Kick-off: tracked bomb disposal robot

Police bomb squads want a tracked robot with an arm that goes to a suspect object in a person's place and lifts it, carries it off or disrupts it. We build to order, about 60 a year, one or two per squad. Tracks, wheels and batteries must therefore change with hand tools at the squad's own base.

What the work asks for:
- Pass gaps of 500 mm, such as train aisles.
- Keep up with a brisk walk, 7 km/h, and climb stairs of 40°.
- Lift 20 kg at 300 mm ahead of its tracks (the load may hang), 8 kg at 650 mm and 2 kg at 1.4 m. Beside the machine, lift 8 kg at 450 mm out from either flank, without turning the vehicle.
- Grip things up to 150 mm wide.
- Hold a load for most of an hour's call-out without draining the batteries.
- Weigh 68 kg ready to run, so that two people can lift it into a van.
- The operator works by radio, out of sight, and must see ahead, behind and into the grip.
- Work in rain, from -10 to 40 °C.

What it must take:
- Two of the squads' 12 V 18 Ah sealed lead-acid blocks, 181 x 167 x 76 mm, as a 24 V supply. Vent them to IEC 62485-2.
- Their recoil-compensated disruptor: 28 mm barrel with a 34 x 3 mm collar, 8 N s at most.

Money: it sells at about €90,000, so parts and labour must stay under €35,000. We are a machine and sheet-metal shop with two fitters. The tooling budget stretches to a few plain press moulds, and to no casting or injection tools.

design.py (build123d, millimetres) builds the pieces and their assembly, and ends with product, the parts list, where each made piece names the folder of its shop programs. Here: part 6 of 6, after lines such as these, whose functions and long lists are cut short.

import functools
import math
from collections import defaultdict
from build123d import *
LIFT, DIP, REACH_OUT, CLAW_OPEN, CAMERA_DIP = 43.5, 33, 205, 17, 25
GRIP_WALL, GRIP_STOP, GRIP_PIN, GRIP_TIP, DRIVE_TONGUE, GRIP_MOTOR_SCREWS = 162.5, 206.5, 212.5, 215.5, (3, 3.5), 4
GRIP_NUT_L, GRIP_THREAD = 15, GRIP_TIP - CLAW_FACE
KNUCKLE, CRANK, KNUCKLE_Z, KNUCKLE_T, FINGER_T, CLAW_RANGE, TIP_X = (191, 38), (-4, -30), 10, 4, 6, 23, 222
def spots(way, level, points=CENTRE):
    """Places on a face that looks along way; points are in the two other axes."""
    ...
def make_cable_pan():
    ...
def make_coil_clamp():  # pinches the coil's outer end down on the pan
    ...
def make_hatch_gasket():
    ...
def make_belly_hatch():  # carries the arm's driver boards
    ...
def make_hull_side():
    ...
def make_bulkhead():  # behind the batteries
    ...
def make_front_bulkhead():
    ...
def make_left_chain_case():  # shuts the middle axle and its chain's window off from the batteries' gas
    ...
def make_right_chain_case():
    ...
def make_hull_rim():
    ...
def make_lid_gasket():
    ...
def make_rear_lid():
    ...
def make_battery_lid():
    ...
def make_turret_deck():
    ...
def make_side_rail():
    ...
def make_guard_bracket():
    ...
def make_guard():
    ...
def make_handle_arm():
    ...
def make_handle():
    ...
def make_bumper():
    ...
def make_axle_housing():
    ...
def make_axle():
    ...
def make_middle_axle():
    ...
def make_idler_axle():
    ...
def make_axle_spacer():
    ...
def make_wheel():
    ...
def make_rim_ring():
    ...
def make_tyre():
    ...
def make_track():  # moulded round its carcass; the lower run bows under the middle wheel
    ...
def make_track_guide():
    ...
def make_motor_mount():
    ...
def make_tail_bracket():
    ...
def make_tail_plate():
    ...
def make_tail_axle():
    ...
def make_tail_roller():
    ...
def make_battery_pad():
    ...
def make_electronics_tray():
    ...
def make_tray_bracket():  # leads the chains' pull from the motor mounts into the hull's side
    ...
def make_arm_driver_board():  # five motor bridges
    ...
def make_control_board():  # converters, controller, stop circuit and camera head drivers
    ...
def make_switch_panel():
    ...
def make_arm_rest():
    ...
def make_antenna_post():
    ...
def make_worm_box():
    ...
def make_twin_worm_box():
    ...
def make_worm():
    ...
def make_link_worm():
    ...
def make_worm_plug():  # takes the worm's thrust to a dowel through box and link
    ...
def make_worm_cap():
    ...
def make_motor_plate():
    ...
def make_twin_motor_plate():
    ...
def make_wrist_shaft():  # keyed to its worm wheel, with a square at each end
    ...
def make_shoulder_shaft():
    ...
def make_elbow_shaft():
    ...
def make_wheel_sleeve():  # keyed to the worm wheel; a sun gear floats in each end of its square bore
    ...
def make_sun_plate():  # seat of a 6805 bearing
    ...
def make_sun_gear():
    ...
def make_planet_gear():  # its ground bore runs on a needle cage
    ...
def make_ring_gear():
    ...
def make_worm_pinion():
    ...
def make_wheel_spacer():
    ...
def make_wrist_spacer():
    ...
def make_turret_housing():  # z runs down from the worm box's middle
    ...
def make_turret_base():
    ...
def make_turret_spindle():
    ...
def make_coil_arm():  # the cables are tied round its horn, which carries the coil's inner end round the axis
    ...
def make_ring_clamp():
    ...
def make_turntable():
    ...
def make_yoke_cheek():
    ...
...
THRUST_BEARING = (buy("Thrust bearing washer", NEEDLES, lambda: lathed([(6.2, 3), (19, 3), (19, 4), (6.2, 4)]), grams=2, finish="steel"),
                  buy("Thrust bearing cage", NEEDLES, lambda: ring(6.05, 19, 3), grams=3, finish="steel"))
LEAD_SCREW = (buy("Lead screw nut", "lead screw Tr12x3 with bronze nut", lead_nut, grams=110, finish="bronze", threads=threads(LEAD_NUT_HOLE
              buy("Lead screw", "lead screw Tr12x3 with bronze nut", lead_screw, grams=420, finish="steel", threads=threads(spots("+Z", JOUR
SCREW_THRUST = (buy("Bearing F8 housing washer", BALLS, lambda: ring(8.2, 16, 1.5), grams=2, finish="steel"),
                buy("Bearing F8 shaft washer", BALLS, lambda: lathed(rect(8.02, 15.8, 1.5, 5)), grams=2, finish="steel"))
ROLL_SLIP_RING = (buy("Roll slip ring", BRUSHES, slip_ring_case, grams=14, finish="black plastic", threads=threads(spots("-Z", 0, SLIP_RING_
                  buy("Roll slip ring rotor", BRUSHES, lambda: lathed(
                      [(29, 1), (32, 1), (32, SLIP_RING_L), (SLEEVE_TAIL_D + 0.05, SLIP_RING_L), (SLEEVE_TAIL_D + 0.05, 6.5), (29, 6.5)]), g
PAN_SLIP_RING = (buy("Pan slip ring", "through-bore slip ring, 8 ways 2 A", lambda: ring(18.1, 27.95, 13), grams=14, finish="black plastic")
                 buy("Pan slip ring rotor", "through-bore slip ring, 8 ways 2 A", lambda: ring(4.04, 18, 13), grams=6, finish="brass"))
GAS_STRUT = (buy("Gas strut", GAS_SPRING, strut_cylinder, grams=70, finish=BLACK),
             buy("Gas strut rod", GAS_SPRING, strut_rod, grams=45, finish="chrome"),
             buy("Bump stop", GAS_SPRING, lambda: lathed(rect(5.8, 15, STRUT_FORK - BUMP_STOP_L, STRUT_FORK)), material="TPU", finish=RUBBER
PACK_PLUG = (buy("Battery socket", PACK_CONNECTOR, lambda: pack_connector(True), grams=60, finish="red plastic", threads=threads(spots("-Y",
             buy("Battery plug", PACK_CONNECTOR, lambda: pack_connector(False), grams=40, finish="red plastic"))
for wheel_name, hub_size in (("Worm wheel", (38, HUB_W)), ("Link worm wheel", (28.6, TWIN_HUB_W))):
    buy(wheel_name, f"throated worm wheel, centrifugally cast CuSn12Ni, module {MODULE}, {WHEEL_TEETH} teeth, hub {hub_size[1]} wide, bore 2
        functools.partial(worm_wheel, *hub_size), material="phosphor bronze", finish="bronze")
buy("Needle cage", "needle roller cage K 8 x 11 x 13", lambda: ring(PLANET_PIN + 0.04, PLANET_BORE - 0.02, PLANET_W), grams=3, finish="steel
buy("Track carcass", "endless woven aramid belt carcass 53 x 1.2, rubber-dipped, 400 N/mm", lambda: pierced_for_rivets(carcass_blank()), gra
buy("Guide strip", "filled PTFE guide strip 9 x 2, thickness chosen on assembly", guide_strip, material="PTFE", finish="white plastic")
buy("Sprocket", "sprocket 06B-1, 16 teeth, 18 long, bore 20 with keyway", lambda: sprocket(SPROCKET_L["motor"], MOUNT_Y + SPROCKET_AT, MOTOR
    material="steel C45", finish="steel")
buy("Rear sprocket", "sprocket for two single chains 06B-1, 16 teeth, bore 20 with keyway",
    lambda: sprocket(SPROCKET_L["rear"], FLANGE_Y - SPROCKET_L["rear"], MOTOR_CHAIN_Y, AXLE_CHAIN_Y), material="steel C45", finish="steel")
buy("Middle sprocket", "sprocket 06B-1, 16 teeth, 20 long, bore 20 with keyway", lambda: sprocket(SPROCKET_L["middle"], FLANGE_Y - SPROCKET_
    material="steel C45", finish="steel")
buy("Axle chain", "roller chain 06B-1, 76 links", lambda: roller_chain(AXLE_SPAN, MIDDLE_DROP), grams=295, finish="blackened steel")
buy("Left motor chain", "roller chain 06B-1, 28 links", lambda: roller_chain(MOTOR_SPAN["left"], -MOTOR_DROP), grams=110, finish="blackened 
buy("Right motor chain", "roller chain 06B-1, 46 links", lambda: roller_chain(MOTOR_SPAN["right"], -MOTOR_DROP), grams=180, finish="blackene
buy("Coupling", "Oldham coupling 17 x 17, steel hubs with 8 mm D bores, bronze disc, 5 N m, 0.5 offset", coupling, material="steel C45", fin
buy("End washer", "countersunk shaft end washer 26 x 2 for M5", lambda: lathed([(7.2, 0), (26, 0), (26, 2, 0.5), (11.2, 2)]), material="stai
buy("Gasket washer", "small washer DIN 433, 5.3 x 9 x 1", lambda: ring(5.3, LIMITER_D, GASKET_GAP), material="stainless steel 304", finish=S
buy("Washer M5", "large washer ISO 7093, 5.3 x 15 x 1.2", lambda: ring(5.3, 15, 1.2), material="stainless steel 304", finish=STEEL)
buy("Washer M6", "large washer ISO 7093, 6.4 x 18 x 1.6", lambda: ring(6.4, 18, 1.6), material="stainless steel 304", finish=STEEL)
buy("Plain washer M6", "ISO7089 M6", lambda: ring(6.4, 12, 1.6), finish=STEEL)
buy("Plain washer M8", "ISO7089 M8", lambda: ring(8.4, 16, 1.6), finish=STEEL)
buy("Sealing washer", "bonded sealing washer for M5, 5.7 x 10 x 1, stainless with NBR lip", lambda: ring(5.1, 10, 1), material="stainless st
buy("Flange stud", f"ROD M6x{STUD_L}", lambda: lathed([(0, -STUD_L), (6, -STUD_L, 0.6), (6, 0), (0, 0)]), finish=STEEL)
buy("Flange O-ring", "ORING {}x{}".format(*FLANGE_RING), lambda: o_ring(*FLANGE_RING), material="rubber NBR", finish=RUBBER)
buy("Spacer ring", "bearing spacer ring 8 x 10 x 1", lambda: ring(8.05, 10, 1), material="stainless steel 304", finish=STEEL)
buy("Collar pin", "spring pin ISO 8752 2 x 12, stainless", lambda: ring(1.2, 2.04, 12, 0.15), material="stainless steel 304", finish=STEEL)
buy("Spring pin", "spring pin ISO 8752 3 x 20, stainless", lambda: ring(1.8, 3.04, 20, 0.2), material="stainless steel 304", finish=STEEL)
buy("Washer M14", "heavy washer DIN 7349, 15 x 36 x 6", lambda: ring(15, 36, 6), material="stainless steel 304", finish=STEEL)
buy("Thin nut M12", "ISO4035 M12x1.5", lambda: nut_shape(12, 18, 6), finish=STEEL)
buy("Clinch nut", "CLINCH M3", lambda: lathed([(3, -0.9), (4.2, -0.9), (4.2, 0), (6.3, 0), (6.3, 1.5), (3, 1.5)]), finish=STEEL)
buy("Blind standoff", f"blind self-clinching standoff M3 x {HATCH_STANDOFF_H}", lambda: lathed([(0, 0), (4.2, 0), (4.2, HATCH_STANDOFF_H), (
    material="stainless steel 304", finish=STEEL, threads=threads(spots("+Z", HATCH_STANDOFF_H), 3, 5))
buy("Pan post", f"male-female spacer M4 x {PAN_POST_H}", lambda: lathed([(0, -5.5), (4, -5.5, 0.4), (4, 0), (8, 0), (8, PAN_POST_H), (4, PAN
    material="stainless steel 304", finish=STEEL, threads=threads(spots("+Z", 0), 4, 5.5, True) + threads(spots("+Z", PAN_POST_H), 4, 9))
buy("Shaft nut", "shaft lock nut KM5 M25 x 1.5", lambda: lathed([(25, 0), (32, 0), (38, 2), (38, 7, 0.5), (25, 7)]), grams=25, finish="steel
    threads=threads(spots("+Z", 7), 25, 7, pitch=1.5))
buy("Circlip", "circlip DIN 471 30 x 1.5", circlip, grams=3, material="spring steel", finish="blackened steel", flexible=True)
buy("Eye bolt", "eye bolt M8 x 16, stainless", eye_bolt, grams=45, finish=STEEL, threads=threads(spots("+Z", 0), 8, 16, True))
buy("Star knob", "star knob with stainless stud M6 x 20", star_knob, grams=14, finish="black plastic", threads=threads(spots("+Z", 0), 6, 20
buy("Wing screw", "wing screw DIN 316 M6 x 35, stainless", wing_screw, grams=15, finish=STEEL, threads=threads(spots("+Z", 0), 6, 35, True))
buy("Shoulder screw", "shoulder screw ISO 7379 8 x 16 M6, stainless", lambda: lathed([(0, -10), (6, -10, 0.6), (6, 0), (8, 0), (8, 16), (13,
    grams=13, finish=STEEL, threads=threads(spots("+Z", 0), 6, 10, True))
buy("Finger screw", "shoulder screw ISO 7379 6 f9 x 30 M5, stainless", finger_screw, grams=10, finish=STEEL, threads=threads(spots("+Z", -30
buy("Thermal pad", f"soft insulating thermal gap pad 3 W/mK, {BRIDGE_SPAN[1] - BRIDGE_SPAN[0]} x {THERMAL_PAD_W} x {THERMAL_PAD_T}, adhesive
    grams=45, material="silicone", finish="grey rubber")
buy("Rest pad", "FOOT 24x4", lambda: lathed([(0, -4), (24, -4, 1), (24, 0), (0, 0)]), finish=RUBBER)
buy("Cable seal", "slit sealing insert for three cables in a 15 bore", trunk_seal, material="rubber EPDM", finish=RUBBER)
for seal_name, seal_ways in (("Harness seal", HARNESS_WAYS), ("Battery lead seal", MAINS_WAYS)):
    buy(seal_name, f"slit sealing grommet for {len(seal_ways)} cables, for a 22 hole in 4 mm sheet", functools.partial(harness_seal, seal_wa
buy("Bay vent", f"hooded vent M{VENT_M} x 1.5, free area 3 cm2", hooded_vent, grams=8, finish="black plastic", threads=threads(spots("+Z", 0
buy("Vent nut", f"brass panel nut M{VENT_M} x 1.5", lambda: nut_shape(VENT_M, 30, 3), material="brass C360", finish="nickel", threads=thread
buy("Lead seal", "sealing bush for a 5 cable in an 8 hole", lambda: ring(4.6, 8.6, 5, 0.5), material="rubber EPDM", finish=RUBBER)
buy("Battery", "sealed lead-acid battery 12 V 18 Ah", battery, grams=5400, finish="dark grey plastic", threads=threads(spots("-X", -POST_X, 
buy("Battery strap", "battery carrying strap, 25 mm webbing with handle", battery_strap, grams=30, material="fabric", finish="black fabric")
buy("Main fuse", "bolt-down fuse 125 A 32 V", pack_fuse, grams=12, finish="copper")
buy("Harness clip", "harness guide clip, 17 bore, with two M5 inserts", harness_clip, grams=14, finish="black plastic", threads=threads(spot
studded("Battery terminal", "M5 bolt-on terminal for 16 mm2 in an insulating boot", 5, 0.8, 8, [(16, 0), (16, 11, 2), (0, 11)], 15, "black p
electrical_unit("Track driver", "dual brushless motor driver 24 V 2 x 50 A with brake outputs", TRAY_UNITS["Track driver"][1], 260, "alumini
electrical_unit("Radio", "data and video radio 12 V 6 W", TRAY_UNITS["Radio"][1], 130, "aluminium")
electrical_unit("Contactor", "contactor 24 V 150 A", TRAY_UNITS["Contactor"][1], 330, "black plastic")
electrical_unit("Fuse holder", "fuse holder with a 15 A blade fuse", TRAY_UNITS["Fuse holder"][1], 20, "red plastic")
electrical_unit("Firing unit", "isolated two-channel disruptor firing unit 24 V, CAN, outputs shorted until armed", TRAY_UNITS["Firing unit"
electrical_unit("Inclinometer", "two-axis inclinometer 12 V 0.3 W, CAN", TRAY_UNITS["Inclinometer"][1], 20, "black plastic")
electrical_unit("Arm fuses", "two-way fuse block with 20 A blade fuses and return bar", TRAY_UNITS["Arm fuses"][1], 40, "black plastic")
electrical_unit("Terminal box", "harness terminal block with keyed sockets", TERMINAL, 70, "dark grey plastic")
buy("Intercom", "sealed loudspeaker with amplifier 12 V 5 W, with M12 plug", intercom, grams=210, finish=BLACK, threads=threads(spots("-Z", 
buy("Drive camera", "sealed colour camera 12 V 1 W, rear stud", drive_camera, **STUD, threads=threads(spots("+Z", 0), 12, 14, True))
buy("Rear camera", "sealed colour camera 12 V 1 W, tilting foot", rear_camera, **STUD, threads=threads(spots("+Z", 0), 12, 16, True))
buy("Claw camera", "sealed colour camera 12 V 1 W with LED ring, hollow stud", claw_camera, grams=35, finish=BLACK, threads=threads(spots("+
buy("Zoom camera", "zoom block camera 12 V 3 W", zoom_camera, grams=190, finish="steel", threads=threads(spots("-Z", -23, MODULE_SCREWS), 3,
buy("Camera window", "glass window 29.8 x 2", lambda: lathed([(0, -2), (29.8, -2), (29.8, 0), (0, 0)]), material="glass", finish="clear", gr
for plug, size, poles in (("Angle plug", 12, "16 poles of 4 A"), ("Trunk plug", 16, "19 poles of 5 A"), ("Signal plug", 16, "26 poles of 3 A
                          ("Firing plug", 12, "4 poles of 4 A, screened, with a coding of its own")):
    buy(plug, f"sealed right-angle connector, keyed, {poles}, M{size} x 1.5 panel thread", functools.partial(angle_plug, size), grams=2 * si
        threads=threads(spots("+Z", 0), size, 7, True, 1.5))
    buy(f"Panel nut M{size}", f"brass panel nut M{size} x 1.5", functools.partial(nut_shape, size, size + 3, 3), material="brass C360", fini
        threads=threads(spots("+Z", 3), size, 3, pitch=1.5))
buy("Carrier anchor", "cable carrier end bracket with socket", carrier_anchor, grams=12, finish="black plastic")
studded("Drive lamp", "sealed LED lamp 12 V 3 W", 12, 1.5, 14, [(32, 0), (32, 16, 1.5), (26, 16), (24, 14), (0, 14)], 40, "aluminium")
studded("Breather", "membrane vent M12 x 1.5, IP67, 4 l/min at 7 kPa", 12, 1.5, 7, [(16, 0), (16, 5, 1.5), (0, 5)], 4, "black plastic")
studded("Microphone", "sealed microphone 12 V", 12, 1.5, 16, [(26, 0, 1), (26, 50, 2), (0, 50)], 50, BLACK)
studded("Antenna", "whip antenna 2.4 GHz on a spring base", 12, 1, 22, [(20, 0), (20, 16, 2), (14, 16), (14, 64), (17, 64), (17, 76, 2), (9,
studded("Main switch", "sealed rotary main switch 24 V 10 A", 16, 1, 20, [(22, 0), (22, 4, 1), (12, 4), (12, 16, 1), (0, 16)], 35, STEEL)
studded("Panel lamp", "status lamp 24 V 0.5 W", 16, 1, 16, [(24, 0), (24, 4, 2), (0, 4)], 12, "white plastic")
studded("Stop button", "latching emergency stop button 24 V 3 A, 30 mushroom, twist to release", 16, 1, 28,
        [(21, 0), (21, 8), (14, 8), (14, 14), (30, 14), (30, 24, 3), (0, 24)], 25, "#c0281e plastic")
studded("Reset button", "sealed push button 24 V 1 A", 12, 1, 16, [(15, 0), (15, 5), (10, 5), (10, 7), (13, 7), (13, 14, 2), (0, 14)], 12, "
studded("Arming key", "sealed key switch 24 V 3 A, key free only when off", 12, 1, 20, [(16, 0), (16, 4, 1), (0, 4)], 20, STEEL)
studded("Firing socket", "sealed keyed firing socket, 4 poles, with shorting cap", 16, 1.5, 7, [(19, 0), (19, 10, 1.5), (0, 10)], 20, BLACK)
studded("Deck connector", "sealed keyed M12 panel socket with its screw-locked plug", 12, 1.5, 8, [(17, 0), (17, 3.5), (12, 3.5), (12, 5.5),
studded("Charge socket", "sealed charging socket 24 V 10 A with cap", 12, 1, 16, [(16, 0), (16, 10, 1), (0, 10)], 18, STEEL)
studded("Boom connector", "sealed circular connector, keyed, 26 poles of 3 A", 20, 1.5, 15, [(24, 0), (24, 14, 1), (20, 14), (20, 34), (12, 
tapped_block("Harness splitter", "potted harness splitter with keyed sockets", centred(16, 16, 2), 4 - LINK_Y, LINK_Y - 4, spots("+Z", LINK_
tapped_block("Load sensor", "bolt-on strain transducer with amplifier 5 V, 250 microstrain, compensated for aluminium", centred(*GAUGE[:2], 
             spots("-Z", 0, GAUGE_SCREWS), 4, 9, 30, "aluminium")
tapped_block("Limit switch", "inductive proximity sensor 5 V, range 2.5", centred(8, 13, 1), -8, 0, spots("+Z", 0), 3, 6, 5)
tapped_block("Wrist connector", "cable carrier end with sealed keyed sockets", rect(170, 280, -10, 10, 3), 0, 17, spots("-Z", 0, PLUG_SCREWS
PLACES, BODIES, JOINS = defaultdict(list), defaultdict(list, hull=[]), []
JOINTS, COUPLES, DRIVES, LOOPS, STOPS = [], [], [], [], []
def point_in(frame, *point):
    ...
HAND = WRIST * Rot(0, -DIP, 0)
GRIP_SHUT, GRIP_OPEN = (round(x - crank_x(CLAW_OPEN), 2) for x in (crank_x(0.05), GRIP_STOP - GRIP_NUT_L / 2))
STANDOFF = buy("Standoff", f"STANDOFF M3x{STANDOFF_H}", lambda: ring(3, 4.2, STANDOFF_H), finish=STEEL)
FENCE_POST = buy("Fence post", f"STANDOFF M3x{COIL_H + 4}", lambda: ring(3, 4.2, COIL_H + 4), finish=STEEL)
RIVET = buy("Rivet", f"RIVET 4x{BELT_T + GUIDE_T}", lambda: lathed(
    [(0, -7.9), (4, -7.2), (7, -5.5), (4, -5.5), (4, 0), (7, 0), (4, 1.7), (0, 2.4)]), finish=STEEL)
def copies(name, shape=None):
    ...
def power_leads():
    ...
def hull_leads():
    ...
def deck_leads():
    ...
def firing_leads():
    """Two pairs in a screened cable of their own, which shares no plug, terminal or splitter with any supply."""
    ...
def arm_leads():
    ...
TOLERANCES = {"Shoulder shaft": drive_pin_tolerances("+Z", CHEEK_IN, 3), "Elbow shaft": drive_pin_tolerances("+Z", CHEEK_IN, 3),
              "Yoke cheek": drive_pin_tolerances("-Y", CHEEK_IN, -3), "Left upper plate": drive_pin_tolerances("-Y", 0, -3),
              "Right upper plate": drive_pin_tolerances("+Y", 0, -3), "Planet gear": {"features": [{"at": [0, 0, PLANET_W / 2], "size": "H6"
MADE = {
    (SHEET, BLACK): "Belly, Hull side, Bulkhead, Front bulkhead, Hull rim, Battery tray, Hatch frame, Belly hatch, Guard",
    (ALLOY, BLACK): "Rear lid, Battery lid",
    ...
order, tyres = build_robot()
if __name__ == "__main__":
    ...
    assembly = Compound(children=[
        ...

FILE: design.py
        *copies("Bulkhead", make_bulkhead()),  # Bulkhead
        *copies("Front bulkhead", make_front_bulkhead()),  # Front bulkhead
        *copies("Left chain case", make_left_chain_case()),  # Left chain case
        *copies("Right chain case", make_right_chain_case()),  # Right chain case
        *copies("Hull side", make_hull_side()),  # Hull side
        *copies("Hull rim", make_hull_rim()),  # Hull rim
        *copies("Hatch gasket", make_hatch_gasket()),  # Hatch gasket
        *copies("Side rail", make_side_rail()),  # Side rail
        *copies("Guard bracket", make_guard_bracket()),  # Guard bracket
        *copies("Tail bracket", make_tail_bracket()),  # Tail bracket
        *copies("Tail axle", make_tail_axle()),  # Tail axle
        *copies("Tail plate", make_tail_plate()),  # Tail plate
        *copies("Tail roller", make_tail_roller()),  # Tail roller
        *copies("Handle", make_handle()),  # Handle
        *copies("Handle arm", make_handle_arm()),  # Handle arm
        *copies("Bumper", make_bumper()),  # Bumper
        *copies("Axle housing", make_axle_housing()),  # Axle housing
        *copies("Axle spacer", make_axle_spacer()),  # Axle spacer
        *copies("Axle", make_axle()),  # Axle
        *copies("Middle axle", make_middle_axle()),  # Middle axle
        *copies("Idler axle", make_idler_axle()),  # Idler axle
        *copies("Motor mount", make_motor_mount()),  # Motor mount
        *copies("Belly hatch", make_belly_hatch()),  # Belly hatch
        *copies("Arm driver board", make_arm_driver_board()),  # Arm driver board
        *copies("Cable pan", make_cable_pan()),  # Cable pan
        *copies("Coil clamp", make_coil_clamp()),  # Coil clamp
        *copies("Coil arm", make_coil_arm()),  # Coil arm
        *copies("Tray bracket", make_tray_bracket()),  # Tray bracket
        *copies("Electronics tray", make_electronics_tray()),  # Electronics tray
        *copies("Control board", make_control_board()),  # Control board
        *copies("Lid gasket", make_lid_gasket()),  # Lid gasket
        *copies("Turret housing", make_turret_housing()),  # Turret housing
        *copies("Ring clamp", make_ring_clamp()),  # Ring clamp
        *copies("Turret deck", make_turret_deck()),  # Turret deck
        *copies("Turret spindle", make_turret_spindle()),  # Turret spindle
        *copies("Worm box", make_worm_box()),  # Worm box
        *copies("Worm", make_worm()),  # Worm
        *copies("Worm cap", make_worm_cap()),  # Worm cap
        *copies("Motor plate", make_motor_plate()),  # Motor plate
        *copies("Wheel spacer", make_wheel_spacer()),  # Wheel spacer
        *copies("Turret base", make_turret_base()),  # Turret base
        *copies("Turntable", make_turntable()),  # Turntable
        *copies("Rear lid", make_rear_lid()),  # Rear lid
        *copies("Switch panel", make_switch_panel()),  # Switch panel
        *copies("Antenna post", make_antenna_post()),  # Antenna post
        *copies("Mast foot", make_mast_foot()),  # Mast foot
        *copies("Battery lid", make_battery_lid()),  # Battery lid
        *copies("Arm rest", make_arm_rest()),  # Arm rest
        *copies("Battery pad", make_battery_pad()),  # Battery pad
        *copies("Link half", make_link_half()),  # Link half
        *copies("Twin worm box", make_twin_worm_box()),  # Twin worm box
        *copies("Link worm", make_link_worm()),  # Link worm
        *copies("Worm plug", make_worm_plug()),  # Worm plug
        *copies("Wheel sleeve", make_wheel_sleeve()),  # Wheel sleeve
        *copies("Sun plate", make_sun_plate()),  # Sun plate
        *copies("Ring gear", make_ring_gear()),  # Ring gear
        *copies("Sun gear", make_sun_gear()),  # Sun gear
        *copies("Shoulder shaft", make_shoulder_shaft()),  # Shoulder shaft
        *copies("Planet gear", make_planet_gear()),  # Planet gear
        *copies("Worm pinion", make_worm_pinion()),  # Worm pinion
        *copies("Twin motor plate", make_twin_motor_plate()),  # Twin motor plate
        *copies("Elbow shaft", make_elbow_shaft()),  # Elbow shaft
        *copies("Yoke cheek", make_yoke_cheek()),  # Yoke cheek
        *copies("Yoke cover", make_yoke_cover()),  # Yoke cover
        *copies("Left upper plate", make_left_upper_plate()),  # Left upper plate
        *copies("Saddle", make_saddle()),  # Saddle
        *copies("Nose foot", make_nose_foot()),  # Nose foot
        *copies("Right upper plate", make_right_upper_plate()),  # Right upper plate
        *copies("Name plate", make_name_plate()),  # Name plate
        *copies("Tool bracket", make_tool_bracket()),  # Tool bracket
        *copies("Tool clamp", make_tool_clamp()),  # Tool clamp
        *copies("Boom housing", make_boom_housing()),  # Boom housing
        *copies("Carriage", make_carriage()),  # Carriage
        *copies("Slider", make_slider()),  # Slider
        *copies("Carriage pad", make_carriage_pad()),  # Carriage pad
        *copies("Striker plate", make_striker_plate()),  # Striker plate
        *copies("Nut striker", make_nut_striker()),  # Nut striker
        *copies("Boom cap", make_boom_cap()),  # Boom cap
        *copies("Gear plate", make_gear_plate()),  # Gear plate
        *copies("Boom pinion", make_boom_pinion()),  # Boom pinion
        *copies("Boom idler", make_boom_idler()),  # Boom idler
        *copies("Nose block", make_nose_block()),  # Nose block
        *copies("Slider bush", make_slider_bush()),  # Slider bush
        *copies("Motor tub", make_motor_tub()),  # Motor tub
        *copies("Nose plate", make_nose_plate()),  # Nose plate
        *copies("Boom strap", make_boom_strap()),  # Boom strap
        *copies("Wrist box", make_wrist_box()),  # Wrist box
        *copies("Wrist spacer", make_wrist_spacer()),  # Wrist spacer
        *copies("Wrist shaft", make_wrist_shaft()),  # Wrist shaft
        *copies("Wrist lid", make_wrist_lid()),  # Wrist lid
        *copies("Wrist hood", make_wrist_hood()),  # Wrist hood
        *copies("Carrier bracket", make_carrier_bracket()),  # Carrier bracket
        *copies("Hand body", make_hand_body()),  # Hand body
        *copies("Roll spacer", make_roll_spacer()),  # Roll spacer
        *copies("Roll pinion", make_roll_pinion()),  # Roll pinion
        *copies("Roll sleeve", make_roll_sleeve()),  # Roll sleeve
        *copies("Hand front", make_hand_front()),  # Hand front
        *copies("Hand back", make_hand_back()),  # Hand back
        *copies("Grip screw", make_grip_screw()),  # Grip screw
        *copies("Claw base", make_claw_base()),  # Claw base
        *copies("Grip nut", make_grip_nut()),  # Grip nut
        *copies("Stop collar", make_stop_collar()),  # Stop collar
        *copies("Finger", make_finger()),  # Finger
        *copies("Finger tip", make_finger_tip()),  # Finger tip
        *copies("Finger spacer", make_finger_spacer()),  # Finger spacer
        *copies("Knuckle plate", make_knuckle_plate()),  # Knuckle plate
        *copies("Hand arm", make_hand_arm()),  # Hand arm
        *copies("Mast tube", make_mast_tube()),  # Mast tube
        *copies("Mast bracket", make_mast_bracket()),  # Mast bracket
        *copies("Mast collar", make_mast_collar()),  # Mast collar
        *copies("Inner tube", make_inner_tube()),  # Inner tube
        *copies("Pan housing", make_pan_housing()),  # Pan housing
        *copies("Pan head", make_pan_head()),  # Pan head
        *copies("Head cover", make_head_cover()),  # Head cover
        *copies("Camera housing", make_camera_housing()),  # Camera housing
        *copies("Camera lid", make_camera_lid()),  # Camera lid
        *copies("Wheel", make_wheel()),  # Wheel
        *copies("Tyre", make_tyre()),  # Tyre
        *copies("Rim ring", make_rim_ring()),  # Rim ring
        *copies("Track", make_track()),  # Track
        *copies("Track guide", make_track_guide()),  # Track guide
        *copies("Guard", make_guard()),  # Guard
        *copies("Angle plug"),  # Angle plug
        *copies("Antenna"),  # Antenna
        *copies("Arm fuses"),  # Arm fuses
        *copies("Arming key"),  # Arming key
        *copies("Axle chain"),  # Axle chain
        *copies("Battery"),  # Battery
        *copies("Battery lead seal"),  # Battery lead seal
        *copies("Battery plug"),  # Battery plug
        *copies("Battery socket"),  # Battery socket
        *copies("Battery strap"),  # Battery strap
        *copies("Battery terminal"),  # Battery terminal
        *copies("Bay vent"),  # Bay vent
        *copies("Bearing 6004 inner ring"),  # Bearing 6004 inner ring
        *copies("Bearing 6004 outer ring"),  # Bearing 6004 outer ring
        *copies("Bearing 6005 inner ring"),  # Bearing 6005 inner ring
        *copies("Bearing 6005 outer ring"),  # Bearing 6005 outer ring
        *copies("Bearing 6804 inner ring"),  # Bearing 6804 inner ring
        *copies("Bearing 6804 outer ring"),  # Bearing 6804 outer ring
        *copies("Bearing 6805 inner ring"),  # Bearing 6805 inner ring
        *copies("Bearing 6805 outer ring"),  # Bearing 6805 outer ring
        *copies("Bearing 6806 inner ring"),  # Bearing 6806 inner ring
        *copies("Bearing 6806 outer ring"),  # Bearing 6806 outer ring
        *copies("Bearing 6811 inner ring"),  # Bearing 6811 inner ring
        *copies("Bearing 6811 outer ring"),  # Bearing 6811 outer ring
        *copies("Bearing 688 inner ring"),  # Bearing 688 inner ring
        *copies("Bearing 688 outer ring"),  # Bearing 688 outer ring
        *copies("Bearing 7000 inner ring"),  # Bearing 7000 inner ring
        *copies("Bearing 7000 outer ring"),  # Bearing 7000 outer ring
        *copies("Bearing F8 housing washer"),  # Bearing F8 housing washer
        *copies("Bearing F8 shaft washer"),  # Bearing F8 shaft washer
        *copies("Bearing RB5013 inner ring"),  # Bearing RB5013 inner ring
        *copies("Bearing RB5013 outer ring"),  # Bearing RB5013 outer ring
        *copies("Blind standoff"),  # Blind standoff
        *copies("Boom connector"),  # Boom connector
        *copies("Boom motor"),  # Boom motor
        *copies("Boom motor shaft"),  # Boom motor shaft
        *copies("Breather"),  # Breather
        *copies("Button screw M3x10"),  # Button screw M3x10
        *copies("Button screw M3x12"),  # Button screw M3x12
        *copies("Button screw M3x16"),  # Button screw M3x16
        *copies("Button screw M3x4"),  # Button screw M3x4
        *copies("Button screw M3x6"),  # Button screw M3x6
        *copies("Button screw M3x8"),  # Button screw M3x8
        *copies("Button screw M4x10"),  # Button screw M4x10
        *copies("Button screw M4x12"),  # Button screw M4x12
        *copies("Button screw M4x30"),  # Button screw M4x30
        *copies("Button screw M4x6"),  # Button screw M4x6
        *copies("Button screw M4x8"),  # Button screw M4x8
        *copies("Button screw M5x10"),  # Button screw M5x10
        *copies("Button screw M5x12"),  # Button screw M5x12
        *copies("Button screw M5x14"),  # Button screw M5x14
        *copies("Button screw M5x16"),  # Button screw M5x16
        *copies("Button screw M6x20"),  # Button screw M6x20
        *copies("Button screw M6x30"),  # Button screw M6x30
        *copies("Button screw M6x35"),  # Button screw M6x35
        *copies("Button screw M8x25"),  # Button screw M8x25
        *copies("Cable seal"),  # Cable seal
        *copies("Camera window"),  # Camera window
        *copies("Cap screw M2x8"),  # Cap screw M2x8
        *copies("Cap screw M3x45"),  # Cap screw M3x45
        *copies("Cap screw M4x10"),  # Cap screw M4x10
        *copies("Cap screw M4x12"),  # Cap screw M4x12
        *copies("Cap screw M4x5"),  # Cap screw M4x5
        *copies("Cap screw M4x70"),  # Cap screw M4x70
        *copies("Cap screw M4x8"),  # Cap screw M4x8
        *copies("Cap screw M5x10"),  # Cap screw M5x10
        *copies("Cap screw M5x25"),  # Cap screw M5x25
        *copies("Cap screw M5x35"),  # Cap screw M5x35
        *copies("Cap screw M5x55"),  # Cap screw M5x55
        *copies("Cap screw M6x14"),  # Cap screw M6x14
        *copies("Cap screw M6x16"),  # Cap screw M6x16
        *copies("Cap screw M6x20"),  # Cap screw M6x20
        *copies("Cap screw M6x50"),  # Cap screw M6x50
        *copies("Carrier anchor"),  # Carrier anchor
        *copies("Charge socket"),  # Charge socket
        *copies("Circlip"),  # Circlip
        *copies("Claw camera"),  # Claw camera
        *copies("Clinch nut"),  # Clinch nut
        *copies("Collar pin"),  # Collar pin
        *copies("Contactor"),  # Contactor
        *copies("Countersunk screw M2x6"),  # Countersunk screw M2x6
        *copies("Countersunk screw M3x10"),  # Countersunk screw M3x10
        *copies("Countersunk screw M3x12"),  # Countersunk screw M3x12
        *copies("Countersunk screw M3x16"),  # Countersunk screw M3x16
        *copies("Countersunk screw M3x8"),  # Countersunk screw M3x8
        *copies("Countersunk screw M4x10"),  # Countersunk screw M4x10
        *copies("Countersunk screw M4x12"),  # Countersunk screw M4x12
        *copies("Countersunk screw M4x14"),  # Countersunk screw M4x14
        *copies("Countersunk screw M4x16"),  # Countersunk screw M4x16
        *copies("Countersunk screw M4x35"),  # Countersunk screw M4x35
        *copies("Countersunk screw M5x12"),  # Countersunk screw M5x12
        *copies("Countersunk screw M5x16"),  # Countersunk screw M5x16
        *copies("Countersunk screw M5x20"),  # Countersunk screw M5x20
        *copies("Countersunk screw M6x16"),  # Countersunk screw M6x16
        *copies("Countersunk screw M6x20"),  # Countersunk screw M6x20
        *copies("Countersunk screw M6x25"),  # Countersunk screw M6x25
        *copies("Coupling"),  # Coupling
        *copies("Deck connector"),  # Deck connector
        *copies("Dowel 4x18"),  # Dowel 4x18
        *copies("Dowel 4x50"),  # Dowel 4x50
        *copies("Dowel 5x16"),  # Dowel 5x16
        *copies("Dowel 5x28"),  # Dowel 5x28
        *copies("Dowel 5x34"),  # Dowel 5x34
        *copies("Dowel 5x60"),  # Dowel 5x60
        *copies("Dowel 6x20"),  # Dowel 6x20
        *copies("Dowel 6x24"),  # Dowel 6x24
        *copies("Dowel 6x28"),  # Dowel 6x28
        *copies("Dowel 6x75"),  # Dowel 6x75
        *copies("Dowel 8x16"),  # Dowel 8x16
        *copies("Dowel 8x24"),  # Dowel 8x24
        *copies("Drive camera"),  # Drive camera
        *copies("Drive lamp"),  # Drive lamp
        *copies("Elbow motor"),  # Elbow motor
        *copies("Elbow motor shaft"),  # Elbow motor shaft
        *copies("Encoder"),  # Encoder
        *copies("Encoder hub"),  # Encoder hub
        *copies("End washer"),  # End washer
        *copies("Eye bolt"),  # Eye bolt
        *copies("Fence post"),  # Fence post
        *copies("Finger screw"),  # Finger screw
        *copies("Firing plug"),  # Firing plug
        *copies("Firing socket"),  # Firing socket
        *copies("Firing unit"),  # Firing unit
        *copies("Flange O-ring"),  # Flange O-ring
        *copies("Flange stud"),  # Flange stud
        *copies("Fuse holder"),  # Fuse holder
        *copies("Gas strut"),  # Gas strut
        *copies("Gas strut rod"),  # Gas strut rod
        *copies("Bump stop"),  # Bump stop
        *copies("Gasket washer"),  # Gasket washer
        *copies("Grip motor"),  # Grip motor
        *copies("Grip motor shaft"),  # Grip motor shaft
        *copies("Grommet 12"),  # Grommet 12
        *copies("Grommet 8"),  # Grommet 8
        *copies("Grommet 9"),  # Grommet 9
        *copies("Guide strip"),  # Guide strip
        *copies("Harness clip"),  # Harness clip
        *copies("Harness seal"),  # Harness seal
        *copies("Harness splitter"),  # Harness splitter
        *copies("Hexagon screw M16x45"),  # Hexagon screw M16x45
        *copies("Hexagon screw M6x14"),  # Hexagon screw M6x14
        *copies("Inclinometer"),  # Inclinometer
        *copies("Intercom"),  # Intercom
        *copies("Key 2x2x6"),  # Key 2x2x6
        *copies("Key 6x6x16"),  # Key 6x6x16
        *copies("Key 6x6x22"),  # Key 6x6x22
        *copies("Key 8x7x16"),  # Key 8x7x16
        *copies("Key 8x7x22"),  # Key 8x7x22
        *copies("Lead screw"),  # Lead screw
        *copies("Lead screw nut"),  # Lead screw nut
        *copies("Lead seal"),  # Lead seal
        *copies("Left motor chain"),  # Left motor chain
        *copies("Limit switch"),  # Limit switch
        *copies("Link worm wheel"),  # Link worm wheel
        *copies("Load sensor"),  # Load sensor
        *copies("Lock nut M14"),  # Lock nut M14
        *copies("Lock nut M5"),  # Lock nut M5
        *copies("Lock nut M6"),  # Lock nut M6
        *copies("Lock nut M8"),  # Lock nut M8
        *copies("Main fuse"),  # Main fuse
        *copies("Main switch"),  # Main switch
        *copies("Microphone"),  # Microphone
        *copies("Middle sprocket"),  # Middle sprocket
        *copies("Needle cage"),  # Needle cage
        *copies("Pan motor"),  # Pan motor
        *copies("Pan motor shaft"),  # Pan motor shaft
        *copies("Pan post"),  # Pan post
        *copies("Pan slip ring"),  # Pan slip ring
        *copies("Pan slip ring rotor"),  # Pan slip ring rotor
        *copies("Panel lamp"),  # Panel lamp
        *copies("Panel nut M12"),  # Panel nut M12
        *copies("Panel nut M16"),  # Panel nut M16
        *copies("Plain washer M6"),  # Plain washer M6
        *copies("Plain washer M8"),  # Plain washer M8
        *copies("Radio"),  # Radio
        *copies("Rear camera"),  # Rear camera
        *copies("Rear sprocket"),  # Rear sprocket
        *copies("Reset button"),  # Reset button
        *copies("Rest pad"),  # Rest pad
        *copies("Right motor chain"),  # Right motor chain
        *copies("Rivet"),  # Rivet
        *copies("Roll motor"),  # Roll motor
        *copies("Roll motor shaft"),  # Roll motor shaft
        *copies("Roll slip ring"),  # Roll slip ring
        *copies("Roll slip ring rotor"),  # Roll slip ring rotor
        *copies("Seal 25x42x7"),  # Seal 25x42x7
        *copies("Seal 35x39x3"),  # Seal 35x39x3
        *copies("Seal 38x44x4"),  # Seal 38x44x4
        *copies("Seal 62x72x5"),  # Seal 62x72x5
        *copies("Sealing washer"),  # Sealing washer
        *copies("Set screw M3x16"),  # Set screw M3x16
        *copies("Set screw M4x6"),  # Set screw M4x6
        *copies("Set screw M4x8"),  # Set screw M4x8
        *copies("Set screw M6x6"),  # Set screw M6x6
        *copies("Shaft nut"),  # Shaft nut
        *copies("Shim 19x26"),  # Shim 19x26
        *copies("Shim 3x6"),  # Shim 3x6
        *copies("Shim 5x10"),  # Shim 5x10
        *copies("Shim 72x80"),  # Shim 72x80
        *copies("Shoulder motor"),  # Shoulder motor
        *copies("Shoulder motor shaft"),  # Shoulder motor shaft
        *copies("Shoulder screw"),  # Shoulder screw
        *copies("Signal plug"),  # Signal plug
        *copies("Spacer ring"),  # Spacer ring
        *copies("Spring pin"),  # Spring pin
        *copies("Sprocket"),  # Sprocket
        *copies("Standoff"),  # Standoff
        *copies("Star knob"),  # Star knob
        *copies("Stop button"),  # Stop button
        *copies("Terminal box"),  # Terminal box
        *copies("Thermal pad"),  # Thermal pad
        *copies("Thin nut M12"),  # Thin nut M12
        *copies("Thrust bearing cage"),  # Thrust bearing cage
        *copies("Thrust bearing washer"),  # Thrust bearing washer
        *copies("Tilt motor"),  # Tilt motor
        *copies("Tilt motor flange"),  # Tilt motor flange
        *copies("Track carcass"),  # Track carcass
        *copies("Track driver"),  # Track driver
        *copies("Track motor"),  # Track motor
        *copies("Track motor shaft"),  # Track motor shaft
        *copies("Trunk plug"),  # Trunk plug
        *copies("Turret motor"),  # Turret motor
        *copies("Turret motor shaft"),  # Turret motor shaft
        *copies("Vent nut"),  # Vent nut
        *copies("Washer M14"),  # Washer M14
        *copies("Washer M5"),  # Washer M5
        *copies("Washer M6"),  # Washer M6
        *copies("Wing screw"),  # Wing screw
        *copies("Worm wheel"),  # Worm wheel
        *copies("Wrist connector"),  # Wrist connector
        *copies("Wrist encoder"),  # Wrist encoder
        *copies("Wrist encoder hub"),  # Wrist encoder hub
        *copies("Wrist motor"),  # Wrist motor
        *copies("Wrist motor shaft"),  # Wrist motor shaft
        *copies("Zoom camera"),  # Zoom camera
    ])
    made = {name: {"folder": name.lower().replace(" ", "_"), "material": material, "finish": finish}
            for (material, finish), names in MADE.items() for name in names.split(", ")}
    made["Grip screw"]["threads"] = threads(spots("+Z", GRIP_TIP), 6, GRIP_THREAD, True)
    made["Grip nut"]["threads"] = threads(spots("+X", GRIP_NUT_L / 2), 6, GRIP_NUT_L)
    made["Stop collar"]["threads"] = threads(spots("+Z", GRIP_TIP), 6, GRIP_TIP - GRIP_STOP)
    product = {
        "name": "Tracked bomb disposal robot",
        "yearly": 60,

        "pieces": {**made, **{name: piece for name, piece in PIECES.items() if name in PLACES}},
        "bodies": dict(BODIES),
        "joins": JOINS,
        "joints": JOINTS,
        "stops": STOPS,
        "loops": LOOPS,
        "couples": COUPLES,
        "drives": DRIVES,
        "rolls": {"along": [1, 0, 0], "wheels": tyres},
        # Load chart, by reach from the turret's axis. All round: 20 kg to 0.5 m with the claw hanging. Ahead: 8 kg to 0.9 m, 2.4 kg at full reach. Sideways: 8 kg to
        # 0.75 m, 1 kg at full reach. The chassis tips before the drives give, so the controller works out the tipping moment from the joints' encoders, the two load
        # sensors in the lower link, which read with the brakes on too, and the inclinometer. It stops every move, boom and slewing too, that would take it past 85% of
        # what holds the robot up
        "tools": [{"on": "Claw base-1", "at": point_in(HAND, KNUCKLE[0] + 120, 0, 0), "payload_kg": 8}],
        # Rails. 24 V drive, 129 A with every drive at its limit and 69 A on stairs: two 12 V 18 Ah batteries linked by the 125 A fuse, battery plug, 16 mm2 leads and
        # the 150 A contactor to the track driver; from there 6 mm2 to the two 20 A arm fuses, and a pair of 2.5 mm2 to each arm driver board's 30 A plug.
        # 24 V control: 15 A branch fuse, the board's 5 A fuse, main switch. Charge, 5 A: 10 A socket, a 10 A fuse of its own and a 15 A diode, then the branch.
        # 12 V 3 A (radio, cameras, lamps, intercom, inclinometer, pan, tilt) and 5 V 1 A from the control board's converters; each arm driver board makes 5 V 1 A for
        # its sensors. The stop button opens the contactor's coil, which cuts all drives but the camera head's and drops the brakes; the reset button, read by the
        # control board, lets it close again. Track motors (brushless, 50 A peak), their brakes and encoders: track driver, four leads each.
        # Left arm board, 14.2 A: turret (2.5 A), roll (1.5 A) and grip (1.2 A) motors on bridges 1 to 3, the shoulder motors (4.5 A each) on 4 and 5. Of its 12 sensor
        # lines, the turret's and the shoulder's encoders take 4 (a clock and three data), those of roll and grip 2 each, and the load sensors 2.
        # Right arm board, 14.6 A: boom (3 A) and wrist (3 A) motors on bridges 1 and 2, the four brakes (1 A) on 3, the elbow motors (3.8 A each) on 4 and 5. Of its 12
        # lines, the elbow's and the wrist's encoders take 4, the boom's 2, and the limit switches 2.
        # Two trunks run from the terminal box round the coil and through the turret's spindle: 19 thin-wall cores of 0.5 mm2 for motors and brakes (5 W/m in a full
        # lift), and a screened one for sensors and claw camera. They go on through the lower link's splitter to the boom and the cable carrier; the grip motor and its
        # encoder lie behind the six-way roll slip ring.
        # Pan motor (0.6 A): control board, lead inside the mast. Tilt motor (0.6 A) and zoom camera: control board, mast cable, pan slip ring, and for the camera the
        # loop over the tilt axis. Firing unit (0.25 A): fed through the stop button and the arming key. Its isolated lines have an earthed screen, a cable and a plug of
        # their own, pass by terminal box and splitter, and end at the firing socket by the elbow.
        # All boards, the track driver, the inclinometer and the firing unit are on one CAN bus.
        "cables": power_leads() + hull_leads() + deck_leads() + arm_leads() + firing_leads(),
        "order": order,
        "tolerances": TOLERANCES,
        "show": [
            {"move": {"roll": 200, "grip": GRIP_OPEN, "pan": -20}, "seconds": 1.2},
            {"move": {"shoulder": 25, "elbow": -30, "boom": 120, "wrist": 5, "tilt": 10}, "seconds": 1.2},
            {"move": {"grip": GRIP_SHUT}, "seconds": 0.6},
            {"move": {"shoulder": 30, "elbow": -75, "boom": -REACH_OUT, "wrist": 60, "wrist roll": 90, "tilt": -35}, "seconds": 1.6},
            {"move": {"turret": -60, "pan": -60, "roll": 0}, "seconds": 1.4},
            {"move": {"turret": 0, "pan": 0, "shoulder": 0, "elbow": 0, "boom": 0, "wrist": 0, "wrist roll": 0, "tilt": 0, "grip": 0}, "seconds": 1.6},
        ],
        "spec": {"grams": 68000, "volts": 24},
    }
